Hi, we want our own AC servo motor with an incremental encoder to sell alongside our drives, for customers who build robots and small machines. It's 750 W at 3,000 rpm (2.39 N m) on 200 V three-phase, with 7.16 N m for 3 s and 5,000 rpm for light moves. The drive gives 5 A continuously and 15 A for 3 s. It feeds the encoder 5 V and expects 8,192 counts a turn over one RS-485 pair. It must creep smoothly, with rotor inertia under 0.8 kg cm². The axes are level, so nothing has to hold with the power off.

It goes on existing mounts: 80 mm square face, 70 h7 pilot 3 mm high, four M6 bolts on a 90 mm circle, put in from the motor side. Shaft 16 h6, ending 40 mm from the face, with a 5 x 5 x 30 key and an M5 end thread. Keep it within 160 mm behind the face, inside the 80 mm square except for cable exits, which may stand 15 mm off one side, and under 4 kg with leads. Each lead needs 150 mm free and an M23 connector (6-pin power, 17-pin encoder), and must take a 50 N tug. Belts pull 392 N sideways, 5 mm from the shaft tip, plus 147 N thrust either way; I want 20,000 hours at 3,000 rpm. Air up to 40 °C, IP55 except round the shaft, which the machine covers. A technician should be able to change the encoder with the motor still bolted on.

We'd take 20,000 a year from a contract motor maker, at about €110 each at the gate. They have what such firms have: winding, potting and electronics lines, machining, grinding and painting, plus suppliers for mouldings, rubber, sheet metal, forgings, castings, extrusions, sintered parts and stampings.

The designer's answer:

The mount settles more than the power does. Four M6 heads sit 31.8 mm out on both axes, inside the 80 mm square, and must be reached from behind. So the body's corners are cut back to 25 mm from the axis, with a 7 mm inside radius. On the diagonal that leaves metal only to 38.25 mm from the axis. Frame, rear bracket and cover are 79.6 mm across the flats, which leaves room for 0.1 mm of paint and the 0.1 mm label; at 80 mm these would stand 0.2 mm outside the square. A 73 mm stator then has a 1.75 mm wall at the reliefs and 3.3 mm at the flats. A 75 mm stator would leave 0.75 mm, so 73 it is.

That thin wall also picks the housing. A deep die-cast can saves one joint, but 1° of draft over 91 mm takes 1.6 mm off the outside, which is nearly the whole wall. I use a 6063 extrusion of constant section, sawn, bored and faced, between two A380 die-cast brackets. At 20,000 a year the dies pay, and only seats, spigots and faces are turned. Four M4 x 100 screws tie the three together. Peak torque at the joint's 38 mm radius is 190 N; at a friction of 0.1 that needs under 500 N of clamp per screw.

**Fitting 2.39 N m into 73 mm**

Length decides the winding. A distributed winding has end turns that cross, and I would allow 20 mm for them at each end. Twelve coils, each on its own tooth, need 8.3 mm in front and 10.6 mm behind, connection board included. The difference is 21 mm, and the motor as laid out is 145 mm behind the face, so a distributed winding would break the 160 mm limit.

The slot mouths are only 2 mm wide, too tight to wind a full slot through. So the stator is divided into twelve segments, each of 116 stamped 0.5 mm sheets, insulated and wound alone, then joined by tongue and groove. Each tooth gets 40 turns of 0.9 mm wire, four coils in series to a phase.

The drive sets the turns. I estimate 0.59 N m per ampere when hot, still to be tested, so 4.4 A gives 2.6 N m, with some left for iron loss and friction. Thirty-five turns would need 5.0 A, the drive's limit. At 5,000 rpm the line voltage is 0.59 x 524 / √3 = 178 V hot and some 195 V with cold magnets, so more turns would run out of the 200 V. The price is little torque at top speed.

Copper loss is 3 x 4.4² x 0.63 ohm = 37 W cold, about 50 W hot. With some 34 W in the iron I expect the frame to settle near 100 °C in 40 °C air. Metal that hot burns at a touch, painted or not; a cooler frame would take a larger motor or less power. So the rating label carries a hot-surface mark, and the mounting instructions, still to be written, must call for a guard against touch, and for cooling before the encoder is changed. The closed ring is cast in filled epoxy, which carries heat out and holds coils, pins and board.

The stator is shrunk into the frame by 0.08 mm with retaining compound. Aluminium outgrows steel by 73 x 11e-6 = 0.0008 mm per degree, so the fit alone is gone after a 100 K rise. A 3 mm dowel therefore keys it: 7.16 N m at 36 mm is 200 N, or 28 MPa of shear. The resin's collar stops 0.6 mm short of the rear spigot, so a loose stator could not slide further than that.

Low inertia calls for a small rotor: 34 mm over surface magnets 3 mm thick, bonded to sintered cores. A 0.2 mm aramid band leaves a 0.5 mm gap. Twelve slots and eight poles cog every 15°, so the magnets stand in two rows 7.5° apart, and the main ripple cancels.

**The belt's pull**

The 392 N acts 47.5 mm ahead of the front bearing's middle, and the bearings are 91 mm apart. The rear one carries 392 x 47.5 / 91 = 205 N and the front one 597 N. A wave washer pushes the rear bearing forward with 60 N, so thrust in front reaches 207 N. The equivalent load is about 730 N. A 6204, at about 12.8 kN, gives (12,800 / 730)³ million turns, or 30,000 hours at 3,000 rpm. A 6203 would stay under 15,000. The 6204 is held both ways, on the shaft by collar and circlip, in the flange by shoulder and retainer, with a picked shim. The rear 6202 slides.

The C45 shaft is most stressed where 16 mm meets 20 mm: 392 N x 32 mm / 402 mm³ = 31 MPa in bending, before the corner's notch effect. Even a notch factor of 3 gives 94 MPa, against some 250 MPa of fatigue strength for C45 in rotating bending.

**Counting to 8,192**

A magnet on the shaft end would be shorter and cheaper, but every count would be interpolated from one field period, beside a motor's stray field. For smooth creeping I prefer real lines: 2,048 on a glass disc, four edges each. At 14.5 mm radius the pitch is 44 µm, and the photo array must sit 0.3 mm from the disc.

Putting the disc on the motor shaft saves two bearings. But from the front bearing to the disc the aluminium outgrows the shaft by 113 x 11e-6 x 75 = 0.09 mm, and the tolerances of flange, frame and bracket land in the same gap. So the encoder has its own shaft in two 688 bearings, driven through a moulded Oldham coupling. The coupling's slots are 0.1 mm narrower than the tangs and spring on to them, which removes backlash when new; how much grip creep leaves near 100 °C is to be worked out. A PBT mount slows the heat from the bracket.

A complete bought encoder would eat too much of €110. The maker already has machining and electronics lines, so we buy disc, array, emitter and small standard parts, and build the encoder there. It comes off as a unit with three screws.

**Leads and water**

Each spigot in the frame has a 1.5 mm O-ring squeezed 0.3 mm, or 20%. Gaskets under cover and power outlet are squeezed to hard stops, and a rubber bush closes round each lead. The power lead leaves forwards from a moulded box 13 mm high. A hexagon ferrule crimped on its jacket bears on the box's wall, and a cradle stops it turning. Three cores go to the connection board, the earth to a lug on the rear bracket's bare deck. The encoder lead leaves square to the cover, held by a bonded bush. Inside, its cores make a slack loop so that the cover can come off.

**Building it**

The wound ring drops into the hot frame from the rear, and a funnel in its resin finds the dowel. The power cores are soldered while the frame is open. The rotor, already carrying its bearings, flange and retainer, goes in from the front in a jig. Then come rear bracket, tie screws, earth lug, coupling, mount and encoder. The commutation angle is measured and stored, and the cover closes over it. A changed encoder needs that angle stored again.

**Against the brief**

- 750 W, 2.39 and 7.16 N m, 5 and 15 A: 4.4 and 13.4 A by estimate; to be tested.
- 5,000 rpm: to be tested, with little torque left there.
- 8,192 counts over RS-485: met in count by disc and array, a 5 V part as the feed requires; the main board's controller and RS-485 driver are still to be chosen. The array's pins, mode and track radius must be checked against its data sheet before discs are ordered.
- Smooth creeping: to be tested.
- Inertia: met, shaft and bearing rings 0.23 + cores 0.19 + magnets 0.25 + rest 0.03 = 0.70 kg cm², under 0.8.
- Mount and shaft: met, pilot 70 h7 x 3 mm, 7 mm holes on 90 mm, shaft 16 h6 ending 40 mm from the face, key 5 x 5 x 30, M5 thread. Nothing holds the shaft unpowered, as allowed.
- Length 145 mm of 160, mass 3.4 kg of 4: met. 80 mm square: met only at nominal size with paint and label, 79.6 + 2 x 0.2 = 80 mm; the sides must shrink by the extrusion's tolerance.
- Exits within 15 mm: met by the outlets, 13 mm at most; missed by the encoder lead, which leaves square and needs more than that for its bend.
- Leads: met, about 200 and 220 mm free against 150, with the M23 connectors asked for.
- 50 N tug: to be tested. The encoder lead relies on its bond, 50 N / 72 mm² = 0.7 MPa.
- 392 N and 147 N: met for strength. 20,000 hours: fatigue life is enough at 30,000, but grease life near 100 °C may be shorter; a high-temperature grease must be chosen by its calculated life; to be tested.
- 40 °C air: missed on paper by the encoder's plug, which is rated to 85 °C while the encoder runs close to 100 °C, and the NBR seals are at their usual limit there; the rest is to be tested.
- IP55: to be tested. The shaft gap is open and depends on the machine's cover.
- Encoder change in place: met for access, from the rear, once the motor has cooled; how a technician stores the new angle is to be worked out with the drive.
- €110: not costed; suppliers' prices are needed before release. Cast brackets, extruded frame, sintered cores and the encoder built in house serve it, as they do 20,000 a year.

**To do next**

The model below still lacks these changes, and all hold up its release.

1. Encoder lead: a moulded box like the power lead's must turn it along the motor's side. Its way past the power outlet is to be worked out, and the mould will cost more.
2. Encoder plug and socket: a pair rated to 125 °C, since 105 °C would leave only 5 °C over an estimate; its room on the board is to be checked.
3. Seals: HNBR in place of NBR.
4. Sides: frame, rear bracket and cover narrower than 79.6 mm by the extrusion's tolerance, which its supplier must state.

design.py (build123d, millimetres) builds the pieces and their assembly, and ends with product, the parts list, where each made piece names the folder of its shop programs. Its other words: bodies: what moves as one, the first standing still; joins: how the copies of a body hold; joints: a tree, each at 0 in the pose drawn; cables: drawn only; order: each copy with the way it comes from, and how far; show: about six seconds of the product at work; stands: false if it is held, hung or bolted down; mounted: what a wall, door or bench holds; part_of: the larger machine; in_place: wound, tied or threaded where it sits; yearly: how many are made in a year; spec: the ratings, loads, sizes and flows of such a product; drives: what moves each axis. Part 1 of 2:

FILE: design.py
"""750 W AC servo motor with an optical encoder: 80 mm flange, 12 slots, 8 poles.

The motor's own frame has z along the shaft, from the mounting face to the rear, and x toward the leads.
"""

import math

from build123d import *


# Ratings
VOLTS = 200
RATED_AMPS = 4.4
RATED_TORQUE = 2.39
PEAK_TORQUE = 7.16

# Body
PLATE_SIDE = 80  # the front flange, which is bare
SIDE = 79.6  # frame, rear bracket and cover: 0.1 of paint and the label stay within the flange's square
RELIEF_AT = 25  # from the axis to the flanks of the corner reliefs
RELIEF_R = 7
EDGE_R = 1.5
FRAME_Z = 15.5
BRACKET_Z = 106.5
GASKET_Z = 113
GASKET_GAP = 0.8  # the cover's gasket as squeezed
COVER_GASKET_T = 1
COVER_Z = GASKET_Z + GASKET_GAP
BODY_LENGTH = 145
TIE_AT = (35.5, 21)  # one of four tie screws, a quarter turn apart
COVER_SCREW_AT = (20, 35)
LABEL = (50, 30, 0.1)
LABEL_Z = 53

# Castings and mouldings
STOCK = 0.5  # on each machined face
DRAFT = 1
CORE_DRAFT = 3
LEAD_IN = 0.5
RELIEF = (1.1, 0.2)  # width and depth of the groove at a seat's shoulder
RIBS = 6
RIB_W = 5.4
CORNER_CORE_D = 5.5

# Screws: pitch and clearance hole by size; pan head diameter and height
PITCH = {2: 0.4, 3: 0.5, 4: 0.7, 5: 0.8}
CLEAR = {2: 2.4, 3: 3.4, 4: 4.5}
PAN_HEAD = {2: (4, 1.6), 3: (5.6, 2.4), 4: (8, 3.1)}
LOCK_WASHER = {3: (5.6, 3.1, 1), 4: (7, 4.1, 1.2)}  # DIN 7980: outside, inside, thickness

# Ball bearings: bore, outside, width, inner ring's outside
FRONT_BEARING = (20, 47, 14, 28.6)  # 6204
REAR_BEARING = (15, 35, 11, 21.4)  # 6202
ENCODER_BEARING = (8, 16, 5, 10.6)  # 688
FRONT_BEARING_Z = 5.5
REAR_BEARING_Z = 98
# Wave washers of three waves: outside, inside, sheet, working height, free height
WAVE_WASHER = (34.6, 29, 0.4, 1.7, 3)  # 46 N/mm, 60 N as fitted
ENCODER_WAVE_WASHER = (15.8, 12.4, 0.15, 1.2, 1.9)  # 18 N/mm, 13 N as fitted
WAVE_BITE = 0.2  # each is drawn as fitted, and so far into its seat
SHIM = (46.9, 37, 0.2)  # DIN 988: outside, inside, thickness
# Circlips DIN 471: groove diameter, groove width, thickness, ring's width, lugs' height, plier holes
CIRCLIP = (19, 1.3, 1.2, 2.6, 4, 2)  # for a 20 shaft
ENCODER_CIRCLIP = (7.6, 0.9, 0.8, 1.5, 3.2, 1.2)  # for an 8 shaft

# Front flange: IEC 60072 style face, pilot 70 h7 and four holes for M6 on a 90 circle
PLATE_T = 8
PLATE_R = 7
PLATE_BLEND = 1  # where the body rises from the plate's ears
BOLT_CIRCLE = 90
BOLT_HOLE = 7
PILOT_D = 70
PILOT_H = 3
RECESS = (32.9, 4.5)  # radius and floor inside the pilot
FLANGE_POCKET = (26.5, 33.4, 7)  # inner and outer radius, floor
CORNER_CORE_AT = (35.9, 15)
FLANGE_SEAT_END = FRONT_BEARING_Z + FRONT_BEARING[2]
FLANGE_LIP = (41, 22)  # bore and end of the shoulder behind the bearing
TIE_TAP = (9, 11)  # thread and drill depth

# Bearing retainer: the dished cap inside the pilot
RETAINER_D = 65
RETAINER_CIRCLE = 57
BRIM_Z = 2.5
DOME = (24.5, -2.5, 2.5)  # radius, face, edge radius
DOME_HOLE = 20.6
DOME_ROOM = (20.8, 0)  # radius and floor
RETAINER_PLAY = 0.05
SHIM_Z = FRONT_BEARING_Z - SHIM[2]
RETAINER_TAP = (7, 8.5)  # thread and drill depth

# Frame and spigots
FRAME_LENGTH = BRACKET_Z - FRAME_Z
FRONT_BORE = 72
STATOR_BORE = 73
SPIGOT_PLAY = 0.04
SPIGOT_H = 4
CORD = 1.5  # O-rings 69 x 1.5 and 70 x 1.5
RING_GROOVE = (1, 2, 1.2)  # from the shoulder, width, depth
RING_LEAD_IN = (0.45, 0.9)  # width and length of the cone that an O-ring enters by
DOWEL = (3, 5)  # ISO 2338, under the label: it guides the stator into the frame and keys it
DOWEL_Z = 74
DOWEL_GRIP = 0.02
DOWEL_HOLE = DOWEL[0] - DOWEL_GRIP
TIE_CHANNEL = 4.6
WIRE_HOLE = 6.5  # in frame and cover
WIRE_HOLE_Z = 100.2

# Rear bracket, from the frame's end
BRACKET_T = GASKET_Z - BRACKET_Z
TIE_SEAT = 2.5
TIE_ROOM = 4
TIE_LENGTH = 100
DECK_D = 67.8  # centres the cover
DECK_Z = 8
DECK_PILOT = (45, 2)  # diameter and height, centres the encoder mount
BRACKET_POCKET = (21, 32.5, 5)  # inner and outer radius, floor
BRACKET_HOLE = 20
REAR_HUB_Z = REAR_BEARING_Z - BRACKET_Z
REAR_SEAT_Z = REAR_HUB_Z + REAR_BEARING[2] + WAVE_WASHER[3]
MOUNT_CIRCLE = 55
EARTH_AT = (29.5, 270)  # radius and angle of the M4 earth screw on the deck
EARTH_RIB_W = 7
EARTH_WINDOW = (28.5, 210, 10, 5)  # radius, angle, length, width: the earth core comes through it with its lug on
LUG = (8, 4.3, 0.8, 3.3, 7, 11.8)  # ring terminal: ring, hole, sheet, barrel, barrel from and to
LUG_ANGLE = 165
OUTLET_PAD_W = 24  # milled level with the frame's side
OUTLET_TAP = (5.3, 6.3)  # thread and drill depth

# Encoder cover, from its mouth
COVER_H = BODY_LENGTH - COVER_Z
COVER_LID = 2.2
COVER_MOUTH = (68, BRACKET_Z + DECK_Z - COVER_Z)  # diameter and depth of the step that lands on the deck
COVER_BORE = 65
COVER_BAY = (26, 37.6, 10.4)  # width, reach, width between the outlet's screws
COVER_SLOT = (4, 12.8)  # width and offset of the cores beside those screws
COVER_SEAT = 23.2

# Stator
SLOTS = 12
STACK_Z = 30
STACK = 58
SHEET = 0.5
SHEETS = round(STACK / SHEET)
SHRINK = 0.08
STATOR_R = (STATOR_BORE + SHRINK) / 2
GAP_R = 17.7
TOOTH_W = 5
SHOE = (7.2, 0.8)  # width, thickness at its tips
NECK_X = 19.6  # where the tooth's flanks begin
YOKE_X = 31.8
SLOT_R = 0.5
SLOT_ANGLE = 180 / SLOTS  # from a tooth to the joint in the middle of its slot
SLOT_END_R = YOKE_X / math.cos(math.radians(SLOT_ANGLE))
TONGUE = (34.7, 1.5, 0.04)  # its place along the joint, diameter, play in the next segment's groove
NOTCH = (DOWEL[0] + 0.05, SIDE / 2 - DOWEL[1] - 0.1)  # width and floor of the groove in each segment's back
FUNNEL_W = 7  # mouth of the way that leads the dowel into that groove
PEGS = [(33.8, way * 4.4) for way in (-1, 1)]
PEG_D = 1.5
PEG_PLAY = 0.15
LINER_T = 0.25
LINER_CUFF = 2  # it laps so far over each end insulator
LINER_LIP = 4.9  # from the tooth's middle to the end of the lip behind the shoe
LINER_FLAP_R = 20  # where the flap over the coil ends
BED_R = 1.2
BED_H = LINER_CUFF + BED_R  # the insulator under the coil
CHEEK_H = 6.4
CHEEK_END_X = NOTCH[1] - 0.2
PIN = (1, 7.5)  # diameter, length
PIN_HOLE = 1.2  # in the connection board
PIN_R = 33.5
PIN_ANGLE = SLOT_ANGLE / 2
PIN_Z = 2.6
# Each segment is wound alone, in ordered layers: 0.63 ohm a phase, 6.9 A/mm2 and 50 W of copper loss when hot
WIRE_D = 0.9
WIRE_PITCH = 1  # over the enamel
LAYERS = (11, 11, 9, 6, 3)  # turns in each
TURNS = sum(LAYERS)
COIL_END_X = YOKE_X - LINER_T - 0.1
COIL_STEPS = [(COIL_END_X - (turns + k % 2 / 2) * WIRE_PITCH, WIRE_PITCH * (1 + k * math.sin(math.pi / 3)))
              for k, turns in enumerate(LAYERS) if k]  # where each step of the layers begins, its depth
WRAP_H = 2 * WIRE_D
LINK_BOARD = (45, 71, 1.6)  # bore, outside, thickness
LINK_BOARD_Z = STACK_Z + STACK + CHEEK_H + WRAP_H
RESIN_PLAY = 0.2  # to the frame, and from the stator's bore
RESIN_FRONT = (21.7, 22.6, 27)  # its face, its face over the flange's hub, the radius of that recess
RESIN_REAR = (LINK_BOARD_Z + LINK_BOARD[2] + 0.8, 95.5, 21.3)  # the same at the bracket's hub
COLLAR_PLAY = 0.6  # to the rear bracket's spigot
RESIN_COLLAR = (33.6, BRACKET_Z - SPIGOT_H - COLLAR_PLAY, 9)  # inner radius, end, gap at the wire hole
PAD_WELL_D = 4
PHASE_PAD_R = 24.8
PHASE_PAD_ANGLES = (75, 135, 105)  # U, V, W: in this order the shaft turns forward, anticlockwise seen from the load
CORE_D = 1.5  # AWG 20 cores of the power lead

# Shaft: end 16 h6 with a DIN 6885 keyway 5 P9 and an M5 tap
TIP_Z = -40
SHAFT_D = 16
SHOULDER_Z = -3
KEY = (5, 30, 3)  # square, length, keyway depth
KEYWAY_W = KEY[0] - 0.02
KEY_ANGLE = 50
END_TAP = (8, 11.5)  # thread and drill depth
TIP_CENTRE_D = 5.6
SEAT_FIT = 0.01  # k5 under the bearings
COLLAR_D = 24.5
ROTOR_SEAT_D = 21
ROTOR_FIT = 0.03  # 165 MPa of hoop stress in the cores, and over 100 N m of grip in each
NECK_D = 19
STUB_D = 10
STUB_END = 112.5
TANG = (4, 3)  # width, height
TANG_LEAD = (0.6, 30)  # length and angle of the lead-in on tangs and slots
CENTRE_D = 2.4

# Rotor
POLES = 8
ROW = STACK / 2
SKEW = 7.5
CORE_AF = 28
MAGNET_W = 10.6
MAGNET_R = 17
BAND_T = 0.2
BALANCE_RING = (28, 3)  # outside, width

# Encoder: its own x points to the optical head, away from the leads
COUPLING = (11, TANG[1], 1.6)  # diameter, slot depth, web
COUPLING_LENGTH = 2 * COUPLING[1] + COUPLING[2]
COUPLING_FLOAT = 0.3  # at the end of each tang
COUPLING_Z = STUB_END + COUPLING_FLOAT - COUPLING[1]
COUPLING_GRIP = 0.1  # each slot is so much narrower than its tang, within 0.07: it slides, without backlash
COUPLING_SLIT = (2, 1.2, 0.9)  # width at its end, the bridge that it leaves, corner radius
JAW_ROOT_R = 0.2
ENCODER_TANG_W = 3
MOUNT_Z = BRACKET_Z + DECK_Z
HOUSING_Z = 126
MOUNT_BORE = DECK_PILOT[0] + 0.03  # bored through, for the pilots of both bracket and housing
MOUNT_STOCK = 0.25
HOUSING_D = 50
HOUSING_T = 3
HOUSING_PILOT = (DECK_PILOT[0], 35, 4)  # outside, inside, height: it centres the encoder before the tang meets its slot
HOUSING_HUB = (20, 7)  # outside, height
HOUSING_LIP = (14.2, 1.2)  # bore, thickness
EAR_R = 3.7
OPTICS_Z = HOUSING_Z + HOUSING_T
ENCODER_SHAFT_Z = COUPLING_Z + COUPLING_LENGTH - COUPLING[1] + COUPLING_FLOAT
ENCODER_SHAFT_END = 134.5
ENCODER_BEARING_Z = 119.3
ENCODER_BEARING_SPAN = ENCODER_BEARING[2] + ENCODER_WAVE_WASHER[3]
GLUE_PLAY = 0.02
HOUSING_SEAT_R = (ENCODER_BEARING[1] + GLUE_PLAY) / 2
HOUSING_LIP_Z = ENCODER_BEARING_Z + ENCODER_BEARING_SPAN + ENCODER_BEARING[2] - HOUSING_Z
HOUSING_TOP = HOUSING_LIP_Z + HOUSING_LIP[1]
BOARD_PAD = (5, 1.3)  # width and height of the two pads that hold the detector board clear of the housing
DETECTOR_Z = OPTICS_Z + BOARD_PAD[1]
DETECTOR_BOARD = (10.8, 22, 0.8)  # inner and outer radius, thickness
SENSOR = (5, 0.9)
OPTICAL_GAP = 0.3
DISC = (33.2, 1)  # diameter, thickness
DISC_Z = DETECTOR_Z + DETECTOR_BOARD[2] + SENSOR[1] + OPTICAL_GAP
DISC_HUB = (13, 1.3)
TRACK_R = 14.5
BOARD_SCREW_R = 19.5
BOARD_HOLE = 2.2
BOARD_DOWEL = (2.5, 6)  # ISO 2338
BOARD_DOWEL_HOLE = BOARD_DOWEL[0] + 0.05
RING_SCREW_ANGLES = (90, 210, 308)
RING_PEG = (22.2, 1.5, 1.2)  # radius, diameter of its hole, length
DETECTOR_SCREW_ANGLES = (-28, 60)
DETECTOR_SPAN = (-39, 71)
HEADER_AT = (19, 30)  # radius, angle
HEADER_PITCH = 1.27
HEADER_ROWS = 5
HEADER_PIN = (0.5, 7.5)  # diameter, length
HEADER_HOLE = 0.65
DUST_RING = (45, 47.6, 6)  # bore, outside, height of the board's seat
RING_BOSS_R = 2.4
EMITTER = (4.7, 3.6, 1.2, 5.4)  # TO-46: can, its height, height of the lens, flange
HOLDER_Z = DISC_Z + DISC[1] + 0.5 - OPTICS_Z
HOLDER = (10.4, 8.2, HOLDER_Z, HOLDER_Z + EMITTER[1] + EMITTER[2])  # inner end, width, underside, top
MAIN_BOARD = (8, 44.4, 1.6)  # bore, outside, thickness
MAIN_BOARD_Z = OPTICS_Z + DUST_RING[2]
EMITTER_LEADS = (2.54, -6.5)  # pitch, where they enter the board
EMITTER_HOLE = 0.9
SOCKET = (4.1, 8.25, 4.25)  # JST GH, 4 ways
SOCKET_MOUTH = (6.25, 3)
SOCKET_X = -19.5
SOCKET_PITCH = 1.25
LOOP = (28.6, 44)  # slack in the lead's cores: its radius about the shaft, and the angle that it reaches

# Lead outlets: x along the motor, z away from it
OUTLET_W = 23
OUTLET_WALL = 1.8
OUTLET_SCREW_Y = 8
POWER_OUTLET = (24, 13, 7.5)  # length, height, screw seat
POWER_OUTLET_Z = GASKET_Z - POWER_OUTLET[0]
POWER_BEVEL = (5, 3.5)
POWER_SLOPE = (7, 2.5)  # length and fall of the roof between the screws
POWER_SCREW_X = POWER_OUTLET[0] - BRACKET_T / 2
POWER_ROOM = (3.8, 15.5)  # from and to
OUTLET_GASKET_T = 3
OUTLET_GAP = 2  # that gasket as squeezed
POWER_LEAD_D = 7
POWER_LEAD_H = 7.2
POWER_HOLE = (8.6, 2.4, 7.2)  # the bush's seat and its depth, the bore of the wall behind it
POWER_BUSH_GRIP = 0.1  # on its seat and on the jacket
FERRULE = (8, 3.6, 6.4)  # across the flats, length, bore as crimped
CRADLE_T = 1.3
ENCODER_OUTLET = (12, 9, 5.5)  # length, height, screw seat
ENCODER_OUTLET_Z = 114.5
ENCODER_SCREW_X = 8.7
ENCODER_LEAD_D = 6
ENCODER_BUSH = (9, 4, 0.8)  # diameter, depth of its pocket, squeeze
SLEEVE_BORE = 4.5  # of the rubber that lines a wire hole
GROMMET = (8, 1)  # its flange

# Connectors: M23 x 1 cable couplers, from the shell's rear end
SHELL_D = 25
SHELL_BARREL = 32.5
SHELL_NECK = (22.4, 39)  # diameter, end
SHELL_THREAD = 23
SHELL_LENGTH = 49
SHELL_FLATS = (22, 10)  # across, length
SHELL_BORE = 19.5
GLAND = (15, 4)  # diameter, stand-out
INSERT_Z = (22, 38)


def polar(r, angle):
    return r * math.cos(math.radians(angle)), r * math.sin(math.radians(angle))


def lean(height, angle=DRAFT):
    """How far a drafted wall leans over its height."""
    return height * math.tan(math.radians(angle))


def pinwheel(x, y):
    return [(x, y), (-y, x), (-x, -y), (y, -x)]


BOLT_HOLES = [polar(BOLT_CIRCLE / 2, a) for a in range(45, 360, 90)]
TIE_HOLES = pinwheel(*TIE_AT)
COVER_HOLES = pinwheel(*COVER_SCREW_AT)
RETAINER_HOLES = [polar(RETAINER_CIRCLE / 2, a) for a in range(0, 360, 120)]
EAR_HOLES = [polar(MOUNT_CIRCLE / 2, a) for a in range(0, 360, 120)]
MOUNT_HOLES = [(-x, -y) for x, y in EAR_HOLES]
EARTH_HOLE = polar(*EARTH_AT)
RING_HOLES = [polar(BOARD_SCREW_R, a) for a in RING_SCREW_ANGLES]
DETECTOR_HOLES = [polar(BOARD_SCREW_R, a) for a in DETECTOR_SCREW_ANGLES]
DETECTOR_DOWELS = [polar(TRACK_R, a) for a in DETECTOR_SCREW_ANGLES]
RING_PEGS = [polar(RING_PEG[0], a) for a in RING_SCREW_ANGLES[:2]]
PIN_SPOTS = [polar(PIN_R, way * PIN_ANGLE) for way in (-1, 1)]
TOOTH_ANGLES = [k * 360 / SLOTS for k in range(SLOTS)]
HEADER = Rot(0, 0, HEADER_AT[1]) * Pos(HEADER_AT[0], 0)
HEADER_GRID = [((i - 0.5) * HEADER_PITCH, ((HEADER_ROWS - 1) / 2 - j) * HEADER_PITCH) for j in range(HEADER_ROWS) for i in range(2)]
HEADER_SPOTS = [tuple((HEADER * Pos(*p)).position)[:2] for p in HEADER_GRID]
EMITTER_SPOTS = [(TRACK_R + way * EMITTER_LEADS[0] / 2, EMITTER_LEADS[1]) for way in (-1, 1)]
OUTLET_SIDES = (-OUTLET_SCREW_Y, OUTLET_SCREW_Y)
FLIP = Rot(180, 0, 0)
POWER_SIDE = Location(Plane((SIDE / 2, 0, POWER_OUTLET_Z), (0, 0, 1), (1, 0, 0)))
COVER_SIDE = Pos(SIDE / 2, 0, 0) * Rot(0, -DRAFT, 0) * Location(Plane((0, 0, ENCODER_OUTLET_Z - COVER_Z), (0, 0, 1), (1, 0, 0)))


# Sketches that several pieces share


def outline(points, plane=Plane.XY):
    """A polygon through (u, v) or (u, v, corner radius)."""
    with BuildSketch(plane) as sketch:
        with BuildLine():
            Polyline(*[p[:2] for p in points], close=True)
        make_face()
        for u, v, r in (p for p in points if len(p) == 3):
            fillet(sketch.vertices().sort_by_distance((u, v, 0))[0], r)
    return sketch.sketch


def section(points):
    """Half a round piece's section, as (radius, z)."""
    return outline(points, Plane.XZ)


def drafted(sketch, height, angle=DRAFT, tip=0):
    """A level sketch drawn up (or down) along z, narrowing by its draft; tip rounds its far end."""
    prisms = []
    for face in sketch.faces():
        with BuildPart() as prism:
            extrude(face, height, dir=(0, 0, 1))
            walls = [f for f in prism.faces() if abs(f.normal_at().Z) < 0.5]
            draft(walls, Plane(face.center()), math.copysign(1, height) * angle)
            if tip:
                fillet(prism.edges().group_by(Axis.Z)[-1 if height > 0 else 0], tip)
        prisms.append(prism.part)
    return prisms


def body_corners(side=SIDE):
    """The square with relieved corners."""
    quarter = [(side / 2, RELIEF_AT, EDGE_R), (RELIEF_AT, RELIEF_AT, RELIEF_R), (RELIEF_AT, side / 2, EDGE_R)]
    return [(*pinwheel(x, y)[k], r) for k in range(4) for x, y, r in quarter]


def corner_notches(at, room, z):
    """Four notches, open to both flanks, that leave room round screw heads."""
    with BuildSketch(Plane.XY.offset(z)) as sketch:
        with PolarLocations(0, 4):
            with Locations((at[0] - room, at[1] - room)):
                RectangleRounded(20, 20, room - 1, align=Align.MIN)
    return sketch.sketch


def ribbed_pockets(inner, outer, boss_circle, z, earth_rib=False):
    """The pockets between a bearing hub and its rim, parted by ribs that take the screws."""
    with BuildSketch(Plane.XY.offset(z)) as sketch:
        Circle(outer)
        Circle(inner, mode=Mode.SUBTRACT)
        with PolarLocations(boss_circle / 2, RIBS):
            Rectangle(2 * (outer - inner), RIB_W, mode=Mode.SUBTRACT)
        if earth_rib:
            with PolarLocations(boss_circle / 2, 1, EARTH_AT[1]):
                Rectangle(2 * (outer - inner), EARTH_RIB_W, mode=Mode.SUBTRACT)
        fillet(sketch.vertices(), 2)
    return sketch.sketch


def eared_disc(d, z=0):
    """The outline of the encoder's mount and housing."""
    with BuildSketch(Plane.XY.offset(z)) as sketch:
        Circle(d / 2)
        with PolarLocations(MOUNT_CIRCLE / 2 - 2, 3):
            SlotCenterToCenter(4, 2 * EAR_R)
        fillet([v for v in sketch.vertices() if abs(math.hypot(v.X, v.Y) - d / 2) < 0.01], 1.2)
    return sketch.sketch


def tapped_hole(size, thread, drilled):
    """A blind tapped hole, down from z = 0, with the drill's point."""
    r = (size - PITCH[size]) / 2
    with BuildPart() as hole:
        revolve(section([(0, 0), (size / 2, 0), (size / 2, -thread), (r, -thread), (r, -drilled), (0, -drilled - lean(r, 20))]), Axis.Z)
    return hole.part


def tang_flats(width):
    """What is milled off the end of a shaft, down from z = 0, to leave a tang along x with its lead-in."""
    length, angle = TANG_LEAD
    with BuildPart() as flats:
        for way in (-1, 1):
            flank = [(width / 2 - lean(length, angle), 0), (width / 2, -length), (width / 2, -TANG[1]), (STUB_D, -TANG[1]), (STUB_D, 0)]
            extrude(outline([(way * y, z) for y, z in flank], Plane.YZ), STUB_D, both=True)
    return flats.part


def spigot_contour(bore, shoulder, way):
    """A spigot with its O-ring groove, from its end to the shoulder; way is the side that it points to."""
    r = (bore - SPIGOT_PLAY) / 2
    start, width, depth = RING_GROOVE
    steps = [(r - 0.3, SPIGOT_H), (r, SPIGOT_H - 0.3), (r, start + width), (bore / 2 - depth, start + width),
             (bore / 2 - depth, start), (r, start), (r, 0)]
    return [(radius, shoulder + way * height) for radius, height in steps]


# Housing


def plate_blends():
    """The four blends in the corner reliefs, where the body rises from the plate's ears."""
    flank, end = RELIEF_AT - lean(PLATE_T + STOCK), PLATE_SIDE / 2 - EDGE_R - 0.3
    with BuildPart() as blends:
        with BuildLine(Plane.XY.offset(PLATE_T)) as root:
            FilletPolyline((end, flank), (flank, flank), (flank, end), radius=RELIEF_R + lean(PLATE_T + STOCK))
        with BuildSketch(Plane((end, flank, PLATE_T), (0, 1, 0), (1, 0, 0))):
            with Locations((PLATE_BLEND, PLATE_BLEND)):
                Rectangle(PLATE_BLEND + 0.5, PLATE_BLEND + 0.5, align=Align.MAX)
                Circle(PLATE_BLEND + 0.01, mode=Mode.SUBTRACT)
        blend = sweep(path=root.line, mode=Mode.PRIVATE)
        with PolarLocations(0, 4):
            add(blend)
    return blends.part


def flange_casting():
    recess_r, floor = RECESS
    hub_r, rim_r, pocket_z = FLANGE_POCKET
    seat_r, lip_r = FRONT_BEARING[1] / 2 - STOCK, FLANGE_LIP[0] / 2
    pilot_r, spigot_r = PILOT_D / 2 + STOCK, FRONT_BORE / 2 + STOCK
    front, end = -PILOT_H - STOCK, FRAME_Z + SPIGOT_H
    with BuildPart() as casting:
        with BuildSketch(Plane.XY.offset(-STOCK)):
            RectangleRounded(PLATE_SIDE, PLATE_SIDE, PLATE_R)
        extrude(amount=PLATE_T + STOCK, taper=DRAFT)
        add(drafted(outline(body_corners(PLATE_SIDE), Plane.XY.offset(-STOCK)), FRAME_Z + 2 * STOCK))
        add(plate_blends())
        revolve(section([(0, front), (pilot_r, front), (pilot_r + 0.15, -STOCK),
                         (spigot_r + 0.2, FRAME_Z + STOCK), (spigot_r, end), (0, end)]), Axis.Z)
        revolve(section([(0, end), (hub_r - 0.3, end), (hub_r - 0.5, FLANGE_LIP[1], 1), (0, FLANGE_LIP[1])]), Axis.Z)
        # cored from the front: recess, bearing seat and the bore of its shoulder
        revolve(section([(0, front), (recess_r + 0.2, front), (recess_r - 0.2, floor - STOCK, 0.8),
                         (seat_r + 0.1, floor - STOCK), (seat_r - 0.6, FLANGE_SEAT_END - STOCK, 0.8),
                         (lip_r + 0.3, FLANGE_SEAT_END - STOCK), (lip_r, FLANGE_LIP[1]), (0, FLANGE_LIP[1])]), Axis.Z, mode=Mode.SUBTRACT)
        add(drafted(ribbed_pockets(hub_r, rim_r, RETAINER_CIRCLE, end), pocket_z - end, CORE_DRAFT, 1), mode=Mode.SUBTRACT)
        with BuildSketch(Plane.XY.offset(PLATE_T)):
            with Locations(*BOLT_HOLES):
                Circle(BOLT_HOLE / 2 - 0.3)
        extrude(amount=-PLATE_T - STOCK, taper=CORE_DRAFT, mode=Mode.SUBTRACT)
        with BuildSketch(Plane.XY.offset(FRAME_Z + STOCK)):
            with PolarLocations(0, 4):
                with Locations(CORNER_CORE_AT):
                    Circle(2)
                with Locations((CORNER_CORE_AT[1] + 3, CORNER_CORE_AT[0])):
                    SlotCenterToCenter(6, 4)
        extrude(amount=-13, taper=2, mode=Mode.SUBTRACT)
        with BuildSketch(Plane.XY.offset(FRAME_Z + STOCK)):
            with Locations(*TIE_HOLES):
                Circle(1.45)  # a lead for the tap drill
        extrude(amount=-TIE_TAP[1], taper=2, mode=Mode.SUBTRACT)
    return casting.part


FLANGE_FACE = [(RECESS[0] - 1, -PILOT_H), (PILOT_D / 2 - LEAD_IN, -PILOT_H), (PILOT_D / 2, LEAD_IN - PILOT_H), (PILOT_D / 2, 0), (SIDE * 0.7, 0)]
FLANGE_SEAT = [(RECESS[0] + 0.5, -PILOT_H), (RECESS[0] + 0.5, RECESS[1], 0.4), (FRONT_BEARING[1] / 2 + LEAD_IN, RECESS[1]),
               (FRONT_BEARING[1] / 2, RECESS[1] + LEAD_IN),
               (FRONT_BEARING[1] / 2, FLANGE_SEAT_END), (FLANGE_LIP[0] / 2 - 1, FLANGE_SEAT_END)]
FLANGE_SPIGOT = [*spigot_contour(FRONT_BORE, FRAME_Z, 1), (SIDE * 0.6, FRAME_Z)]


def make_front_flange():
    with BuildPart() as flange:
        add(flange_casting())
        revolve(section([*FLANGE_FACE, (FLANGE_FACE[-1][0], -5), (FLANGE_FACE[0][0], -5)]), Axis.Z, mode=Mode.SUBTRACT)
        revolve(section([(0, -PILOT_H), *FLANGE_SEAT, (0, FLANGE_SEAT_END)]), Axis.Z, mode=Mode.SUBTRACT)
        revolve(section([*FLANGE_SPIGOT, (FLANGE_SPIGOT[-1][0], 25), (FLANGE_SPIGOT[0][0], 25)]), Axis.Z, mode=Mode.SUBTRACT)
        with Locations(*BOLT_HOLES):
            Hole(BOLT_HOLE / 2)
        with Locations(*[Plane((x, y, RECESS[1]), z_dir=(0, 0, -1)) for x, y in RETAINER_HOLES]):
            add(tapped_hole(3, *RETAINER_TAP), mode=Mode.SUBTRACT)
        with Locations(*[(x, y, FRAME_Z) for x, y in TIE_HOLES]):
            add(tapped_hole(4, *TIE_TAP), mode=Mode.SUBTRACT)
    return flange.part


def retainer_casting():
    dome_r, face, edge = DOME
    room_r, room_z = DOME_ROOM
    hole_r, spigot_r = DOME_HOLE / 2 - STOCK, FRONT_BEARING[1] / 2 + STOCK
    brim, end = RECESS[1] + STOCK, SHIM_Z + STOCK
    with BuildPart() as casting:
        revolve(section([(hole_r - 0.2, face), (dome_r - 0.5, face, edge), (dome_r, BRIM_Z, 0.8), (RETAINER_D / 2 - 0.15, BRIM_Z),
                         (RETAINER_D / 2, brim), (spigot_r + 0.1, brim), (spigot_r, end),
                         (room_r, end), (room_r - 0.5, room_z, 1.5), (hole_r, room_z)]), Axis.Z)
    return casting.part


# The brim seats on the flange; the shim is picked to take up what is left between spigot and bearing.
RETAINER_R = FRONT_BEARING[1] / 2 - RETAINER_PLAY
RETAINER_SPIGOT = [(DOME_ROOM[0] - 1, SHIM_Z), (RETAINER_R - 0.3, SHIM_Z), (RETAINER_R, SHIM_Z - 0.3),
                   (RETAINER_R, RECESS[1]), (RETAINER_D / 2 + 1, RECESS[1])]


def make_bearing_retainer():
    with BuildPart() as retainer:
        add(retainer_casting())
        revolve(section([*RETAINER_SPIGOT, (RETAINER_SPIGOT[-1][0], 8), (RETAINER_SPIGOT[0][0], 8)]), Axis.Z, mode=Mode.SUBTRACT)
        Hole(DOME_HOLE / 2)
        with Locations(*RETAINER_HOLES):
            Hole(CLEAR[3] / 2)
    return retainer.part


FRAME_SHOULDER = STACK_Z - FRAME_Z
FRAME_BORE = [(STATOR_BORE / 2 + RING_LEAD_IN[0], FRAME_LENGTH), (STATOR_BORE / 2, FRAME_LENGTH - RING_LEAD_IN[1]),
              (STATOR_BORE / 2, FRAME_SHOULDER), (FRONT_BORE / 2, FRAME_SHOULDER),
              (FRONT_BORE / 2, RING_LEAD_IN[1]), (FRONT_BORE / 2 + RING_LEAD_IN[0], 0)]


def make_frame():
    with BuildPart() as frame:
        extrude(outline(body_corners()), FRAME_LENGTH, dir=(0, 0, 1))
        with Locations(*TIE_HOLES):
            Hole(TIE_CHANNEL / 2)
        revolve(section([(0, FRAME_LENGTH), *FRAME_BORE, (0, 0)]), Axis.Z, mode=Mode.SUBTRACT)
        with Locations((0, 0, FRAME_SHOULDER)):
            Cylinder(STATOR_BORE / 2 + RELIEF[1], RELIEF[0], align=(Align.CENTER, Align.CENTER, Align.MIN), mode=Mode.SUBTRACT)
        for d, z in ((WIRE_HOLE, WIRE_HOLE_Z), (DOWEL_HOLE, DOWEL_Z)):
            with Locations(Plane((SIDE / 2, 0, z - FRAME_Z), z_dir=(1, 0, 0))):
                Hole(d / 2, 8)
    return frame.part


def bracket_casting():
    hub_r, rim_r, floor = BRACKET_POCKET
    seat_r, hole_r = REAR_BEARING[1] / 2 - STOCK, BRACKET_HOLE / 2
    spigot_r, deck_r, pilot_r = STATOR_BORE / 2 + STOCK, DECK_D / 2 + STOCK, DECK_PILOT[0] / 2 + STOCK
    front, deck, top = REAR_HUB_Z - STOCK, DECK_Z + STOCK, DECK_Z + DECK_PILOT[1] + STOCK
    with BuildPart() as casting:
        add(drafted(outline(body_corners(), Plane.XY.offset(-STOCK)), BRACKET_T + 2 * STOCK))
        with BuildSketch(Plane.XY.offset(-STOCK)):
            with Locations((SIDE / 2 + STOCK, 0)):
                Rectangle(2, OUTLET_PAD_W, align=(Align.MAX, Align.CENTER))
        extrude(amount=BRACKET_T + 2 * STOCK, taper=DRAFT)
        revolve(section([(0, front), (hub_r - 0.5, front), (hub_r, -STOCK), (rim_r, -STOCK), (rim_r + 0.3, -SPIGOT_H - STOCK),
                         (spigot_r, -SPIGOT_H - STOCK), (spigot_r + 0.2, -STOCK),
                         (deck_r + 0.1, BRACKET_T + STOCK), (deck_r, deck), (pilot_r + 0.1, deck), (pilot_r, top), (0, top)]), Axis.Z)
        # the ribs end level with the frame
        revolve(section([(hub_r, -STOCK), (rim_r, -STOCK), (rim_r - 0.05, 0), (hub_r + 0.05, 0)]), Axis.Z, mode=Mode.SUBTRACT)
        add(drafted(ribbed_pockets(hub_r + 0.8, rim_r - 0.8, MOUNT_CIRCLE, 0, earth_rib=True), floor, CORE_DRAFT + 1, 1), mode=Mode.SUBTRACT)
        with BuildSketch(Plane.XY.offset(floor - 1)):
            with PolarLocations(EARTH_WINDOW[0], 1, EARTH_WINDOW[1]):
                SlotOverall(*EARTH_WINDOW[2:], rotation=90)
        extrude(amount=deck - floor + 1, taper=CORE_DRAFT, mode=Mode.SUBTRACT)
        # cored bearing seat, shaft hole and the dish inside the encoder's pilot
        revolve(section([(0, front), (seat_r + 0.1, front), (seat_r - 0.5, REAR_SEAT_Z - STOCK, 0.8),
                         (hole_r + 0.3, REAR_SEAT_Z - STOCK), (hole_r, DECK_Z - 1),
                         (pilot_r - 3.5, DECK_Z - 1, 1), (pilot_r - 3.2, top), (0, top)]), Axis.Z, mode=Mode.SUBTRACT)
        add(drafted(corner_notches(TIE_AT, TIE_ROOM, TIE_SEAT), BRACKET_T, -CORE_DRAFT), mode=Mode.SUBTRACT)
    return casting.part


BRACKET_SPIGOT = spigot_contour(STATOR_BORE, 0, -1)
BRACKET_SEAT = [(REAR_BEARING[1] / 2 + LEAD_IN, REAR_HUB_Z), (REAR_BEARING[1] / 2 + 0.005, REAR_HUB_Z + LEAD_IN),
                (REAR_BEARING[1] / 2 + 0.005, REAR_SEAT_Z), (BRACKET_HOLE / 2 - 1, REAR_SEAT_Z)]
BRACKET_DECK = [(DECK_PILOT[0] / 2 - 5, DECK_Z + DECK_PILOT[1]), (DECK_PILOT[0] / 2 - LEAD_IN, DECK_Z + DECK_PILOT[1]),
                (DECK_PILOT[0] / 2, DECK_Z + DECK_PILOT[1] - LEAD_IN), (DECK_PILOT[0] / 2, DECK_Z),
                (DECK_D / 2 - 0.3, DECK_Z), (DECK_D / 2, DECK_Z - 0.3), (DECK_D / 2, BRACKET_T), (SIDE * 0.6, BRACKET_T)]


def make_rear_bracket():
    hub_r, rim_r, _ = BRACKET_POCKET
    with BuildPart() as bracket:
        add(bracket_casting())
        revolve(section([(rim_r - 1, -6), (rim_r - 1, -SPIGOT_H), *BRACKET_SPIGOT, (SIDE, 0), (SIDE, -6)]), Axis.Z, mode=Mode.SUBTRACT)
        revolve(section([(0, -10), (hub_r + 1, -10), (hub_r + 1, REAR_HUB_Z), *BRACKET_SEAT, (0, REAR_SEAT_Z)]), Axis.Z, mode=Mode.SUBTRACT)
        revolve(section([*BRACKET_DECK, (SIDE * 0.6, 12), (BRACKET_DECK[0][0], 12)]), Axis.Z, mode=Mode.SUBTRACT)
        with Locations(*TIE_HOLES):
            Hole(CLEAR[4] / 2)
        with Locations(*COVER_HOLES, *MOUNT_HOLES):
            Hole(3 / 2)  # M3
        with Locations(EARTH_HOLE):
            Hole(4 / 2)  # M4
        with Locations((SIDE / 2, 0, 0)):
            Box(2 * STOCK, SIDE, SIDE, align=(Align.MIN, Align.CENTER, Align.CENTER), mode=Mode.SUBTRACT)  # the outlet's pad
        with Locations(*[Plane((SIDE / 2, y, BRACKET_T / 2), z_dir=(1, 0, 0)) for y in OUTLET_SIDES]):
            add(tapped_hole(3, *OUTLET_TAP), mode=Mode.SUBTRACT)
    return bracket.part


def cover_casting():
    width, reach, lead_bay = COVER_BAY
    mouth, step = COVER_MOUTH
    with BuildPart() as casting:
        add(drafted(outline(body_corners()), COVER_H))
        fillet(casting.edges().group_by(Axis.Z)[-1], 0.7)
        with BuildSketch(mode=Mode.PRIVATE) as room:
            Circle(COVER_BORE / 2)
            Rectangle(width, 2 * reach)
            Rectangle(reach, width, align=(Align.MAX, Align.CENTER))
            Rectangle(reach, lead_bay, align=(Align.MIN, Align.CENTER))
            fillet(room.vertices(), 1.6)
        # two ribs stay, in which the outlet's screws end blind
        with BuildSketch(mode=Mode.PRIVATE) as slots:
            with Locations(*[(reach - 6, way * COVER_SLOT[1]) for way in (-1, 1)]):
                SlotOverall(12, COVER_SLOT[0])
        for core in (room, slots):
            add(drafted(core.sketch, COVER_H - COVER_LID, 1.7, 0.6), mode=Mode.SUBTRACT)
        Cylinder(mouth / 2, 2 * step, mode=Mode.SUBTRACT)
        add(drafted(corner_notches(COVER_SCREW_AT, 3.3, COVER_SEAT), COVER_H, -2), mode=Mode.SUBTRACT)
        for holes, depth in ((COVER_HOLES, COVER_SEAT - 3), ([(y, x) for x, y in COVER_HOLES], COVER_SEAT)):
            with BuildSketch():
                with Locations(*holes):
                    Circle(CORNER_CORE_D / 2)
            extrude(amount=depth, taper=2, mode=Mode.SUBTRACT)
    return casting.part


def make_encoder_cover():
    with BuildPart() as cover:
        add(cover_casting())
        with Locations(*COVER_HOLES):
            Hole(CLEAR[3] / 2)
        with Locations(COVER_SIDE * Pos(ENCODER_OUTLET[0] / 2, 0)):
            Hole(WIRE_HOLE / 2, 7)
        with Locations(*[COVER_SIDE * Pos(ENCODER_SCREW_X, y) for y in OUTLET_SIDES]):
            add(tapped_hole(3, *OUTLET_TAP), mode=Mode.SUBTRACT)
    return cover.part


def make_cover_gasket():
    with BuildPart() as gasket:
        with BuildSketch():
            add(outline(body_corners()))
            add(corner_notches(TIE_AT, TIE_ROOM, 0), mode=Mode.SUBTRACT)
            Circle(DECK_D / 2 + 0.1, mode=Mode.SUBTRACT)
            with Locations(*COVER_HOLES):
                Circle(CLEAR[3] / 2, mode=Mode.SUBTRACT)
        extrude(amount=COVER_GASKET_T)
    return gasket.part


def make_rating_label():
    with BuildPart() as label:
        with BuildSketch():
            RectangleRounded(*LABEL[:2], 2)
        extrude(amount=LABEL[2])
    return label.part


# Stator: each piece about the motor's axis, with its tooth along x


def segment_plan():
    """One tooth with its length of yoke. A tongue and a groove join it to its neighbours."""
    tip_x, tip_y = math.sqrt(GAP_R**2 - (SHOE[0] / 2) ** 2), SHOE[0] / 2
    side = [(tip_x - 1, tip_y), (tip_x + SHOE[1], tip_y), (NECK_X, TOOTH_W / 2), (YOKE_X, TOOTH_W / 2, SLOT_R),
            polar(SLOT_END_R, SLOT_ANGLE), polar(SIDE / 2, SLOT_ANGLE)]
    with BuildSketch() as plan:
        add(outline([*[(x, -y, *r) for x, y, *r in side], *side[::-1]]))
        Circle(STATOR_R, mode=Mode.INTERSECT)
        Circle(GAP_R, mode=Mode.SUBTRACT)
        with Locations(polar(TONGUE[0], SLOT_ANGLE)):
            Circle(TONGUE[1] / 2)
        with Locations(polar(TONGUE[0], -SLOT_ANGLE)):
            Circle((TONGUE[1] + TONGUE[2]) / 2, mode=Mode.SUBTRACT)
        with Locations((NOTCH[1], 0)):
            Rectangle(DOWEL[1], NOTCH[0], align=(Align.MIN, Align.CENTER), mode=Mode.SUBTRACT)
    return plan.sketch


def make_lamination():
    with BuildPart() as lamination:
        extrude(segment_plan(), SHEET, dir=(0, 0, 1))
        with Locations(*PEGS):
            Hole(PEG_D / 2)
    return lamination.part


def liner_folds(inset):
    """One face of the liner, from its lip along tooth and yoke to the end of its flap."""
    r, y, sine, cosine = SLOT_R - inset, TOOTH_W / 2 + inset, *polar(1, SLOT_ANGLE)[::-1]
    end_x, end_y = polar(LINER_FLAP_R, SLOT_ANGLE)
    return [(NECK_X + inset, LINER_LIP), (NECK_X + inset, y, r), (YOKE_X - inset, y, r),
            (YOKE_X - inset, ((YOKE_X - inset) * sine - inset) / cosine, r), (end_x + inset * sine, end_y - inset * cosine)]


def make_slot_liner():
    """Film that wraps one side of a coil. Its flap stands open for winding, and is then folded down to part the phases."""
    with BuildPart() as liner:
        extrude(outline([*liner_folds(0), *liner_folds(LINER_T)[::-1]]), STACK / 2 + LINER_CUFF, both=True)
    return liner.part


def make_tooth_insulator():
    half, cheek = TOOTH_W / 2, CHEEK_END_X - YOKE_X
    with BuildPart() as insulator:
        # the bed that the coil is wound over is flush with the tooth, so that the liners' cuffs lie on its flanks
        extrude(outline([(-half, 0), (half, 0), (half, BED_H, BED_R), (-half, BED_H, BED_R)],
                        Plane.YZ.offset(NECK_X - 0.5)), YOKE_X - NECK_X + 1, dir=(1, 0, 0))
        with BuildSketch():
            with Locations((YOKE_X + cheek / 2, 0)):
                RectangleRounded(cheek, 15.2, 0.5)
        extrude(amount=LINER_CUFF)
        # inner and outer coil supports
        with BuildSketch(mode=Mode.PRIVATE) as supports:
            with Locations((NECK_X - 0.65, 0)):
                RectangleRounded(1.3, 7.8, 0.4)
            with Locations(*[(YOKE_X + cheek / 2, way * 4.8) for way in (-1, 1)]):
                RectangleRounded(cheek, 4.2, 0.5)
        add(drafted(supports.sketch, CHEEK_H))
        with BuildSketch():
            with Locations(*PEGS):
                Circle((PEG_D - PEG_PLAY) / 2)
        extrude(amount=-2)
    return insulator.part


def make_terminal_insulator():
    """The insulator on the rear end, moulded round the coil's two pins."""
    with BuildPart() as insulator:
        add(make_tooth_insulator())
        with Locations(*[(x, y, CHEEK_H) for x, y in PIN_SPOTS]):
            Hole(PIN[0] / 2, CHEEK_H - PIN_Z)
    return insulator.part


def make_coil():
    """The layers of wire as one body, with both ends wrapped round their pins."""
    width, length, top = TOOTH_W + 2 * LINER_T, STACK + 2 * BED_H, STACK + CHEEK_H
    with BuildPart() as coil:
        for x, depth in COIL_STEPS:
            with BuildSketch(Plane.YZ.offset(x)):
                with Locations((0, STACK / 2)):
                    RectangleRounded(width + 2 * depth, length + 2 * depth, BED_R + depth)
                    RectangleRounded(width, length, BED_R, mode=Mode.SUBTRACT)
            extrude(amount=COIL_END_X - x)
        for x, y in PIN_SPOTS:
            with Locations((x - 2, y, top + WIRE_PITCH / 2)):
                Cylinder(WIRE_D / 2, 2.2, rotation=(0, 90, 0))
            with BuildSketch(Plane.XY.offset(top)):
                with Locations((x, y)):
                    Circle(PIN[0] / 2 + WIRE_D)
                    Circle(PIN[0] / 2, mode=Mode.SUBTRACT)
            extrude(amount=WRAP_H)
    return coil.part


def segment_room():
    """What one wound segment takes up in the resin."""
    insulator, liner = make_tooth_insulator(), make_slot_liner()
    with BuildPart() as room:
        extrude(segment_plan(), STACK, dir=(0, 0, 1))
        with Locations((NOTCH[1], 0, STACK / 2)):
            Box(DOWEL[1], NOTCH[0], STACK)
        with Locations(FLIP, (0, 0, STACK)):
            add(insulator)
        with Locations(Pos(0, 0, STACK / 2), Pos(0, 0, STACK / 2) * FLIP):
            add(liner)
        add(make_coil())
        with Locations(*[(x, y, STACK + PIN_Z) for x, y in PIN_SPOTS]):
            add(make_coil_pin())
    return room.part


def make_winding_resin():
    """Cast under vacuum in a mould with a mandrel in the bore. It fills the slots and buries coil ends, pins and connection board.
    Its collar stops clear of the rear bracket's spigot, which catches the stator if it ever leaves its shoulder."""
    (front, front_recess, front_r), (rear, rear_recess, rear_r), (collar_r, collar_z, gap) = RESIN_FRONT, RESIN_REAR, RESIN_COLLAR
    bore, nose, outside = GAP_R + RESIN_PLAY, FRONT_BORE / 2 - RESIN_PLAY, STATOR_BORE / 2 - RESIN_PLAY
    with BuildPart() as resin:
        revolve(section([(bore, front_recess), (front_r, front_recess), (front_r + 1, front), (nose - LEAD_IN, front), (nose, front + LEAD_IN),
                         (nose, STACK_Z), (SLOT_END_R + 0.5, STACK_Z), (SLOT_END_R + 0.5, STACK_Z + STACK), (outside, STACK_Z + STACK),
                         (outside, collar_z), (collar_r + 0.2, collar_z), (collar_r, rear),
                         (rear_r + 0.2, rear), (rear_r, rear_recess), (bore, rear_recess)]), Axis.Z)
        with Locations((outside, 0, rear)):
            Box(gap, gap, collar_z - rear, align=(Align.CENTER, Align.CENTER, Align.MIN), mode=Mode.SUBTRACT)
        funnel = [(FUNNEL_W / 2, front), (NOTCH[0] / 2, STACK_Z - 1), (NOTCH[0] / 2, STACK_Z)]
        extrude(outline([*funnel, *[(-y, z) for y, z in funnel[::-1]]], Plane.YZ.offset(NOTCH[1])), DOWEL[1], dir=(1, 0, 0), mode=Mode.SUBTRACT)
        with BuildSketch(Plane.XY.offset(LINK_BOARD_Z)):
            Circle(LINK_BOARD[1] / 2)
            Circle(LINK_BOARD[0] / 2, mode=Mode.SUBTRACT)
        extrude(amount=LINK_BOARD[2], mode=Mode.SUBTRACT)
        # wells leave the three pads free for the power cores
        with Locations(*[(*polar(PHASE_PAD_R, a), rear) for a in PHASE_PAD_ANGLES]):
            Hole(PAD_WELL_D / 2, rear - LINK_BOARD_Z - LINK_BOARD[2])
        with Locations((0, 0, STACK_Z)), PolarLocations(0, SLOTS):
            add(segment_room(), mode=Mode.SUBTRACT)
    return resin.part


def make_coil_pin():
    with BuildPart() as pin:
        Cylinder(PIN[0] / 2, PIN[1], align=(Align.CENTER, Align.CENTER, Align.MIN))
    return pin.part


def make_connection_board():
    bore, outside, thickness = LINK_BOARD
    with BuildPart() as board:
        with BuildSketch():
            Circle(outside / 2)
            Circle(bore / 2, mode=Mode.SUBTRACT)
            with PolarLocations(PIN_R, 2 * SLOTS, PIN_ANGLE):
                Circle(PIN_HOLE / 2, mode=Mode.SUBTRACT)
            with Locations(*[polar(PHASE_PAD_R, a) for a in PHASE_PAD_ANGLES]):
                Circle(CORE_D / 2, mode=Mode.SUBTRACT)
        extrude(amount=thickness)
    return board.part


# Rotor

COLLAR_END = STACK_Z - BALANCE_RING[1]
ROTOR_SEAT_END = STACK_Z + STACK + BALANCE_RING[1] + 1
STUB_Z = REAR_BEARING_Z + REAR_BEARING[2]
CLIP_Z = FRONT_BEARING_Z - CIRCLIP[1]
SHAFT_SEATS = [(SHAFT_D, TIP_Z, SHOULDER_Z), (FRONT_BEARING[0] + SEAT_FIT, SHOULDER_Z, FLANGE_SEAT_END),
               (ROTOR_SEAT_D + ROTOR_FIT, COLLAR_END, ROTOR_SEAT_END), (REAR_BEARING[0] + SEAT_FIT, REAR_BEARING_Z, STUB_Z)]
SHAFT_RELIEFS = [(FRONT_BEARING[0], FLANGE_SEAT_END - RELIEF[0]), (ROTOR_SEAT_D, COLLAR_END), (REAR_BEARING[0], REAR_BEARING_Z)]


def make_shaft():
    end, front, rotor, rear = (d / 2 for d, _, _ in SHAFT_SEATS)
    with BuildPart() as shaft:
        revolve(section([(0, TIP_Z), (end - LEAD_IN, TIP_Z), (end, TIP_Z + LEAD_IN), (end, SHOULDER_Z),
                         (front - LEAD_IN, SHOULDER_Z), (front, SHOULDER_Z + LEAD_IN),
                         (front, CLIP_Z), (CIRCLIP[0] / 2, CLIP_Z), (CIRCLIP[0] / 2, FRONT_BEARING_Z),
                         (front, FRONT_BEARING_Z), (front, FLANGE_SEAT_END),
                         (COLLAR_D / 2, FLANGE_SEAT_END), (COLLAR_D / 2, COLLAR_END), (rotor, COLLAR_END), (rotor, ROTOR_SEAT_END - 1),
                         (rotor - 0.3, ROTOR_SEAT_END), (NECK_D / 2, ROTOR_SEAT_END),
                         (NECK_D / 2, REAR_BEARING_Z), (rear, REAR_BEARING_Z), (rear, STUB_Z - LEAD_IN),
                         (rear - LEAD_IN, STUB_Z), (STUB_D / 2, STUB_Z),
                         (STUB_D / 2, STUB_END - 0.3), (STUB_D / 2 - 0.3, STUB_END), (CENTRE_D / 2, STUB_END),
                         (0, STUB_END - lean(CENTRE_D / 2, 60))]), Axis.Z)
        for d, z in SHAFT_RELIEFS:
            with BuildSketch(Plane.XY.offset(z)):
                Circle(d / 2 + 1)
                Circle(d / 2 - RELIEF[1], mode=Mode.SUBTRACT)
            extrude(amount=RELIEF[0], mode=Mode.SUBTRACT)
        with Locations(Plane.XY.offset(TIP_Z).reverse()):
            add(tapped_hole(5, *END_TAP), mode=Mode.SUBTRACT)
        revolve(section([(0, TIP_Z), (TIP_CENTRE_D / 2, TIP_Z), (0, TIP_Z + lean(TIP_CENTRE_D / 2, 60))]), Axis.Z, mode=Mode.SUBTRACT)
        with BuildSketch(Plane.YZ.offset(SHAFT_D / 2 - KEY[2])):
            with Locations((0, TIP_Z)):
                SlotOverall(2 * KEY[1], KEYWAY_W, rotation=90)
        extrude(amount=KEY[0], mode=Mode.SUBTRACT)
        with Locations((0, 0, STUB_END)):
            add(tang_flats(TANG[0]), mode=Mode.SUBTRACT)
    return shaft.part


def make_key():
    side, length, _ = KEY
    with BuildPart() as key:
        with BuildSketch(Plane.YZ):
            SlotOverall(2 * length, side, rotation=90)
            Rectangle(side, length, align=(Align.CENTER, Align.MAX), mode=Mode.SUBTRACT)
        extrude(amount=side)
        chamfer(key.edges().group_by(Axis.X)[-1], 0.3)
    return key.part


def make_rotor_core():
    with BuildPart() as core:
        with BuildSketch() as plan:
            RegularPolygon(CORE_AF / 2, POLES, major_radius=False, rotation=180 / POLES)
            fillet(plan.vertices(), 1)
        extrude(amount=ROW)
        Hole(ROTOR_SEAT_D / 2)
        chamfer(core.edges().group_by(Axis.Z)[0].sort_by(SortBy.LENGTH)[-1], LEAD_IN)
    return core.part


def make_magnet():
    with BuildPart() as magnet:
        with BuildSketch():
            with Locations((CORE_AF / 2, 0)):
                Rectangle(MAGNET_R, MAGNET_W, align=(Align.MIN, Align.CENTER))
            Circle(MAGNET_R, mode=Mode.INTERSECT)
        extrude(amount=ROW)
    return magnet.part

def make_magnet_band():
    with BuildPart() as band:
        with BuildSketch():
            Circle(MAGNET_R + BAND_T)
            Circle(MAGNET_R, mode=Mode.SUBTRACT)
        extrude(amount=STACK)
    return band.part


def make_balance_ring():
    outside, width = BALANCE_RING
    with BuildPart() as ring:
        with BuildSketch():
            Circle(outside / 2)
            Circle(ROTOR_SEAT_D / 2, mode=Mode.SUBTRACT)
        extrude(amount=width)
        chamfer(ring.edges().filter_by(GeomType.CIRCLE).group_by(Axis.Z)[-1], 0.3)
    return ring.part


# Encoder


COUPLING_SLOTS = (TANG[0] - COUPLING_GRIP, ENCODER_TANG_W - COUPLING_GRIP)
COUPLING_ENDS = (Pos(0, 0, 0), Pos(0, 0, COUPLING_LENGTH) * Rot(0, 0, 90) * FLIP)


def coupling_slot(flank):
    """A slot along x, from its mouth at z = 0 to the rounded end of its slit."""
    width, bridge, corner = COUPLING_SLIT
    side = [*flank, (width / 2, COUPLING_LENGTH - bridge, corner)]
    with BuildPart() as slot:
        extrude(outline([*side, *[(-y, *rest) for y, *rest in side[::-1]]], Plane.YZ), COUPLING[0], both=True)
    return slot.part


def slit_flank(z):
    """A point on the drafted flank of a slit."""
    width, bridge, _ = COUPLING_SLIT
    return width / 2 + lean(COUPLING_LENGTH - bridge - z, CORE_DRAFT), z


def make_coupling():
    """The disc of an Oldham coupling, greased. It takes up the shaft's growth, and the 0.05 by which the pilots may leave the encoder off centre.
    Each slot runs on as a slit, so that its jaws spring and stay on their tang, hot or cold."""
    (d, depth, _), (length, angle), half = COUPLING, TANG_LEAD, COUPLING_LENGTH / 2
    with BuildPart() as coupling:
        revolve(section([(0, 0), (d / 2 - lean(half), 0), (d / 2, half), (d / 2 - lean(half), 2 * half), (0, 2 * half)]), Axis.Z)
        for width, end in zip(COUPLING_SLOTS, COUPLING_ENDS):
            jaw = [(width / 2 + lean(length, angle), 0), (width / 2, length), (width / 2, depth, JAW_ROOT_R), slit_flank(depth)]
            add(end * coupling_slot(jaw), mode=Mode.SUBTRACT)
    return coupling.part


MOUNT_H = HOUSING_Z - MOUNT_Z


def mount_moulding():
    mouth, raw = MOUNT_BORE / 2 + LEAD_IN, MOUNT_BORE / 2 - MOUNT_STOCK
    with BuildPart() as moulding:
        extrude(eared_disc(HOUSING_D), MOUNT_H, taper=DRAFT)
        revolve(section([(0, 0), (mouth, 0), (raw, LEAD_IN + MOUNT_STOCK), (raw - 0.1, MOUNT_H - LEAD_IN - MOUNT_STOCK - 0.1),
                         (mouth, MOUNT_H), (0, MOUNT_H)]), Axis.Z, mode=Mode.SUBTRACT)
        with BuildSketch():
            with Locations(*EAR_HOLES):
                Circle(CLEAR[3] / 2 + lean(MOUNT_H, 0.6))
        extrude(amount=MOUNT_H, taper=0.6, mode=Mode.SUBTRACT)
    return moulding.part


def make_encoder_mount():
    with BuildPart() as mount:
        add(mount_moulding())
        Hole(MOUNT_BORE / 2)
    return mount.part


def board_pads(z, grow=0):
    """The two pads under the detector board, each from its dowel to its screw."""
    with BuildSketch(Plane.XY.offset(z)) as sketch:
        with Locations(*[Rot(0, 0, a) * Pos((TRACK_R + BOARD_SCREW_R) / 2, 0) for a in DETECTOR_SCREW_ANGLES]):
            SlotCenterToCenter(BOARD_SCREW_R - TRACK_R, BOARD_PAD[0] + 2 * grow)
    return sketch.sketch


def housing_casting():
    pilot, inside, height = HOUSING_PILOT
    hub, reach = HOUSING_HUB
    seat_r, lip_r, lip_z = HOUSING_SEAT_R - STOCK, HOUSING_LIP[0] / 2 - STOCK, HOUSING_LIP_Z
    with BuildPart() as casting:
        add(drafted(eared_disc(HOUSING_D, -STOCK), HOUSING_T + STOCK, CORE_DRAFT))
        revolve(section([(pilot / 2 + STOCK + 0.15, -STOCK), (pilot / 2 + STOCK, -height - STOCK),
                         (inside / 2 + 0.35, -height - STOCK), (inside / 2, -STOCK)]), Axis.Z)
        revolve(section([(0, HOUSING_TOP), (hub / 2 - 0.15, HOUSING_TOP), (hub / 2, HOUSING_T), (hub / 2 + 0.4, -STOCK),
                         (hub / 2, -reach - STOCK), (0, -reach - STOCK)]), Axis.Z)
        revolve(section([(0, -reach - STOCK), (seat_r + 0.1, -reach - STOCK), (seat_r - 0.5, lip_z - STOCK),
                         (lip_r, lip_z - STOCK), (lip_r - 0.15, HOUSING_TOP), (0, HOUSING_TOP)]), Axis.Z, mode=Mode.SUBTRACT)
        add(drafted(board_pads(HOUSING_T), BOARD_PAD[1] + STOCK, CORE_DRAFT))
    return casting.part


HOUSING_SPIGOT = [(HOUSING_PILOT[1] / 2 - 1, -HOUSING_PILOT[2]), (HOUSING_PILOT[0] / 2 - LEAD_IN, -HOUSING_PILOT[2]),
                  (HOUSING_PILOT[0] / 2, LEAD_IN - HOUSING_PILOT[2]), (HOUSING_PILOT[0] / 2, 0), (MOUNT_CIRCLE / 2 + EAR_R + 1, 0)]
HOUSING_SEAT = [(HOUSING_SEAT_R + 0.3, -HOUSING_HUB[1]), (HOUSING_SEAT_R, 0.3 - HOUSING_HUB[1]), (HOUSING_SEAT_R, HOUSING_LIP_Z),
                (HOUSING_LIP[0] / 2, HOUSING_LIP_Z), (HOUSING_LIP[0] / 2, HOUSING_TOP + STOCK)]
RING_PEG_DEPTH = RING_PEG[2] + 0.5


def make_encoder_housing():
    with BuildPart() as housing:
        add(housing_casting())
        revolve(section([*HOUSING_SPIGOT, (HOUSING_SPIGOT[-1][0], -6), (HOUSING_SPIGOT[0][0], -6)]), Axis.Z, mode=Mode.SUBTRACT)
        revolve(section([(0, -10), (HOUSING_HUB[0], -10), (HOUSING_HUB[0], -HOUSING_HUB[1]), *HOUSING_SEAT, (0, HOUSING_TOP + STOCK)]),
                Axis.Z, mode=Mode.SUBTRACT)
        extrude(board_pads(HOUSING_T + BOARD_PAD[1], STOCK), 2 * STOCK, mode=Mode.SUBTRACT)
        with Locations(*EAR_HOLES):
            Hole(CLEAR[3] / 2)
        with Locations(*RING_HOLES, *DETECTOR_HOLES):
            Hole(2 / 2)  # M2
        with Locations(*DETECTOR_DOWELS):
            Hole((BOARD_DOWEL[0] - DOWEL_GRIP) / 2)
        with Locations(*[(x, y, HOUSING_T) for x, y in RING_PEGS]):
            Hole(RING_PEG[1] / 2, RING_PEG_DEPTH)
    return housing.part


# The wave washer spreads the two outer rings; shoulder and circlip take its force from the inner rings, so the pair stands back to back.
SPINDLE_R = (ENCODER_BEARING[0] - GLUE_PLAY) / 2
SPINDLE_SHOULDER = (5, HOUSING_Z + HOUSING_LIP_Z - ENCODER_SHAFT_Z)
SPINDLE_CLIP_Z = ENCODER_BEARING_Z - ENCODER_CIRCLIP[2] - ENCODER_SHAFT_Z
SPINDLE_GROOVE = (SPINDLE_CLIP_Z, SPINDLE_CLIP_Z + ENCODER_CIRCLIP[1])
SPINDLE_DISC_Z = DISC_Z - ENCODER_SHAFT_Z
SPINDLE_LENGTH = ENCODER_SHAFT_END - ENCODER_SHAFT_Z
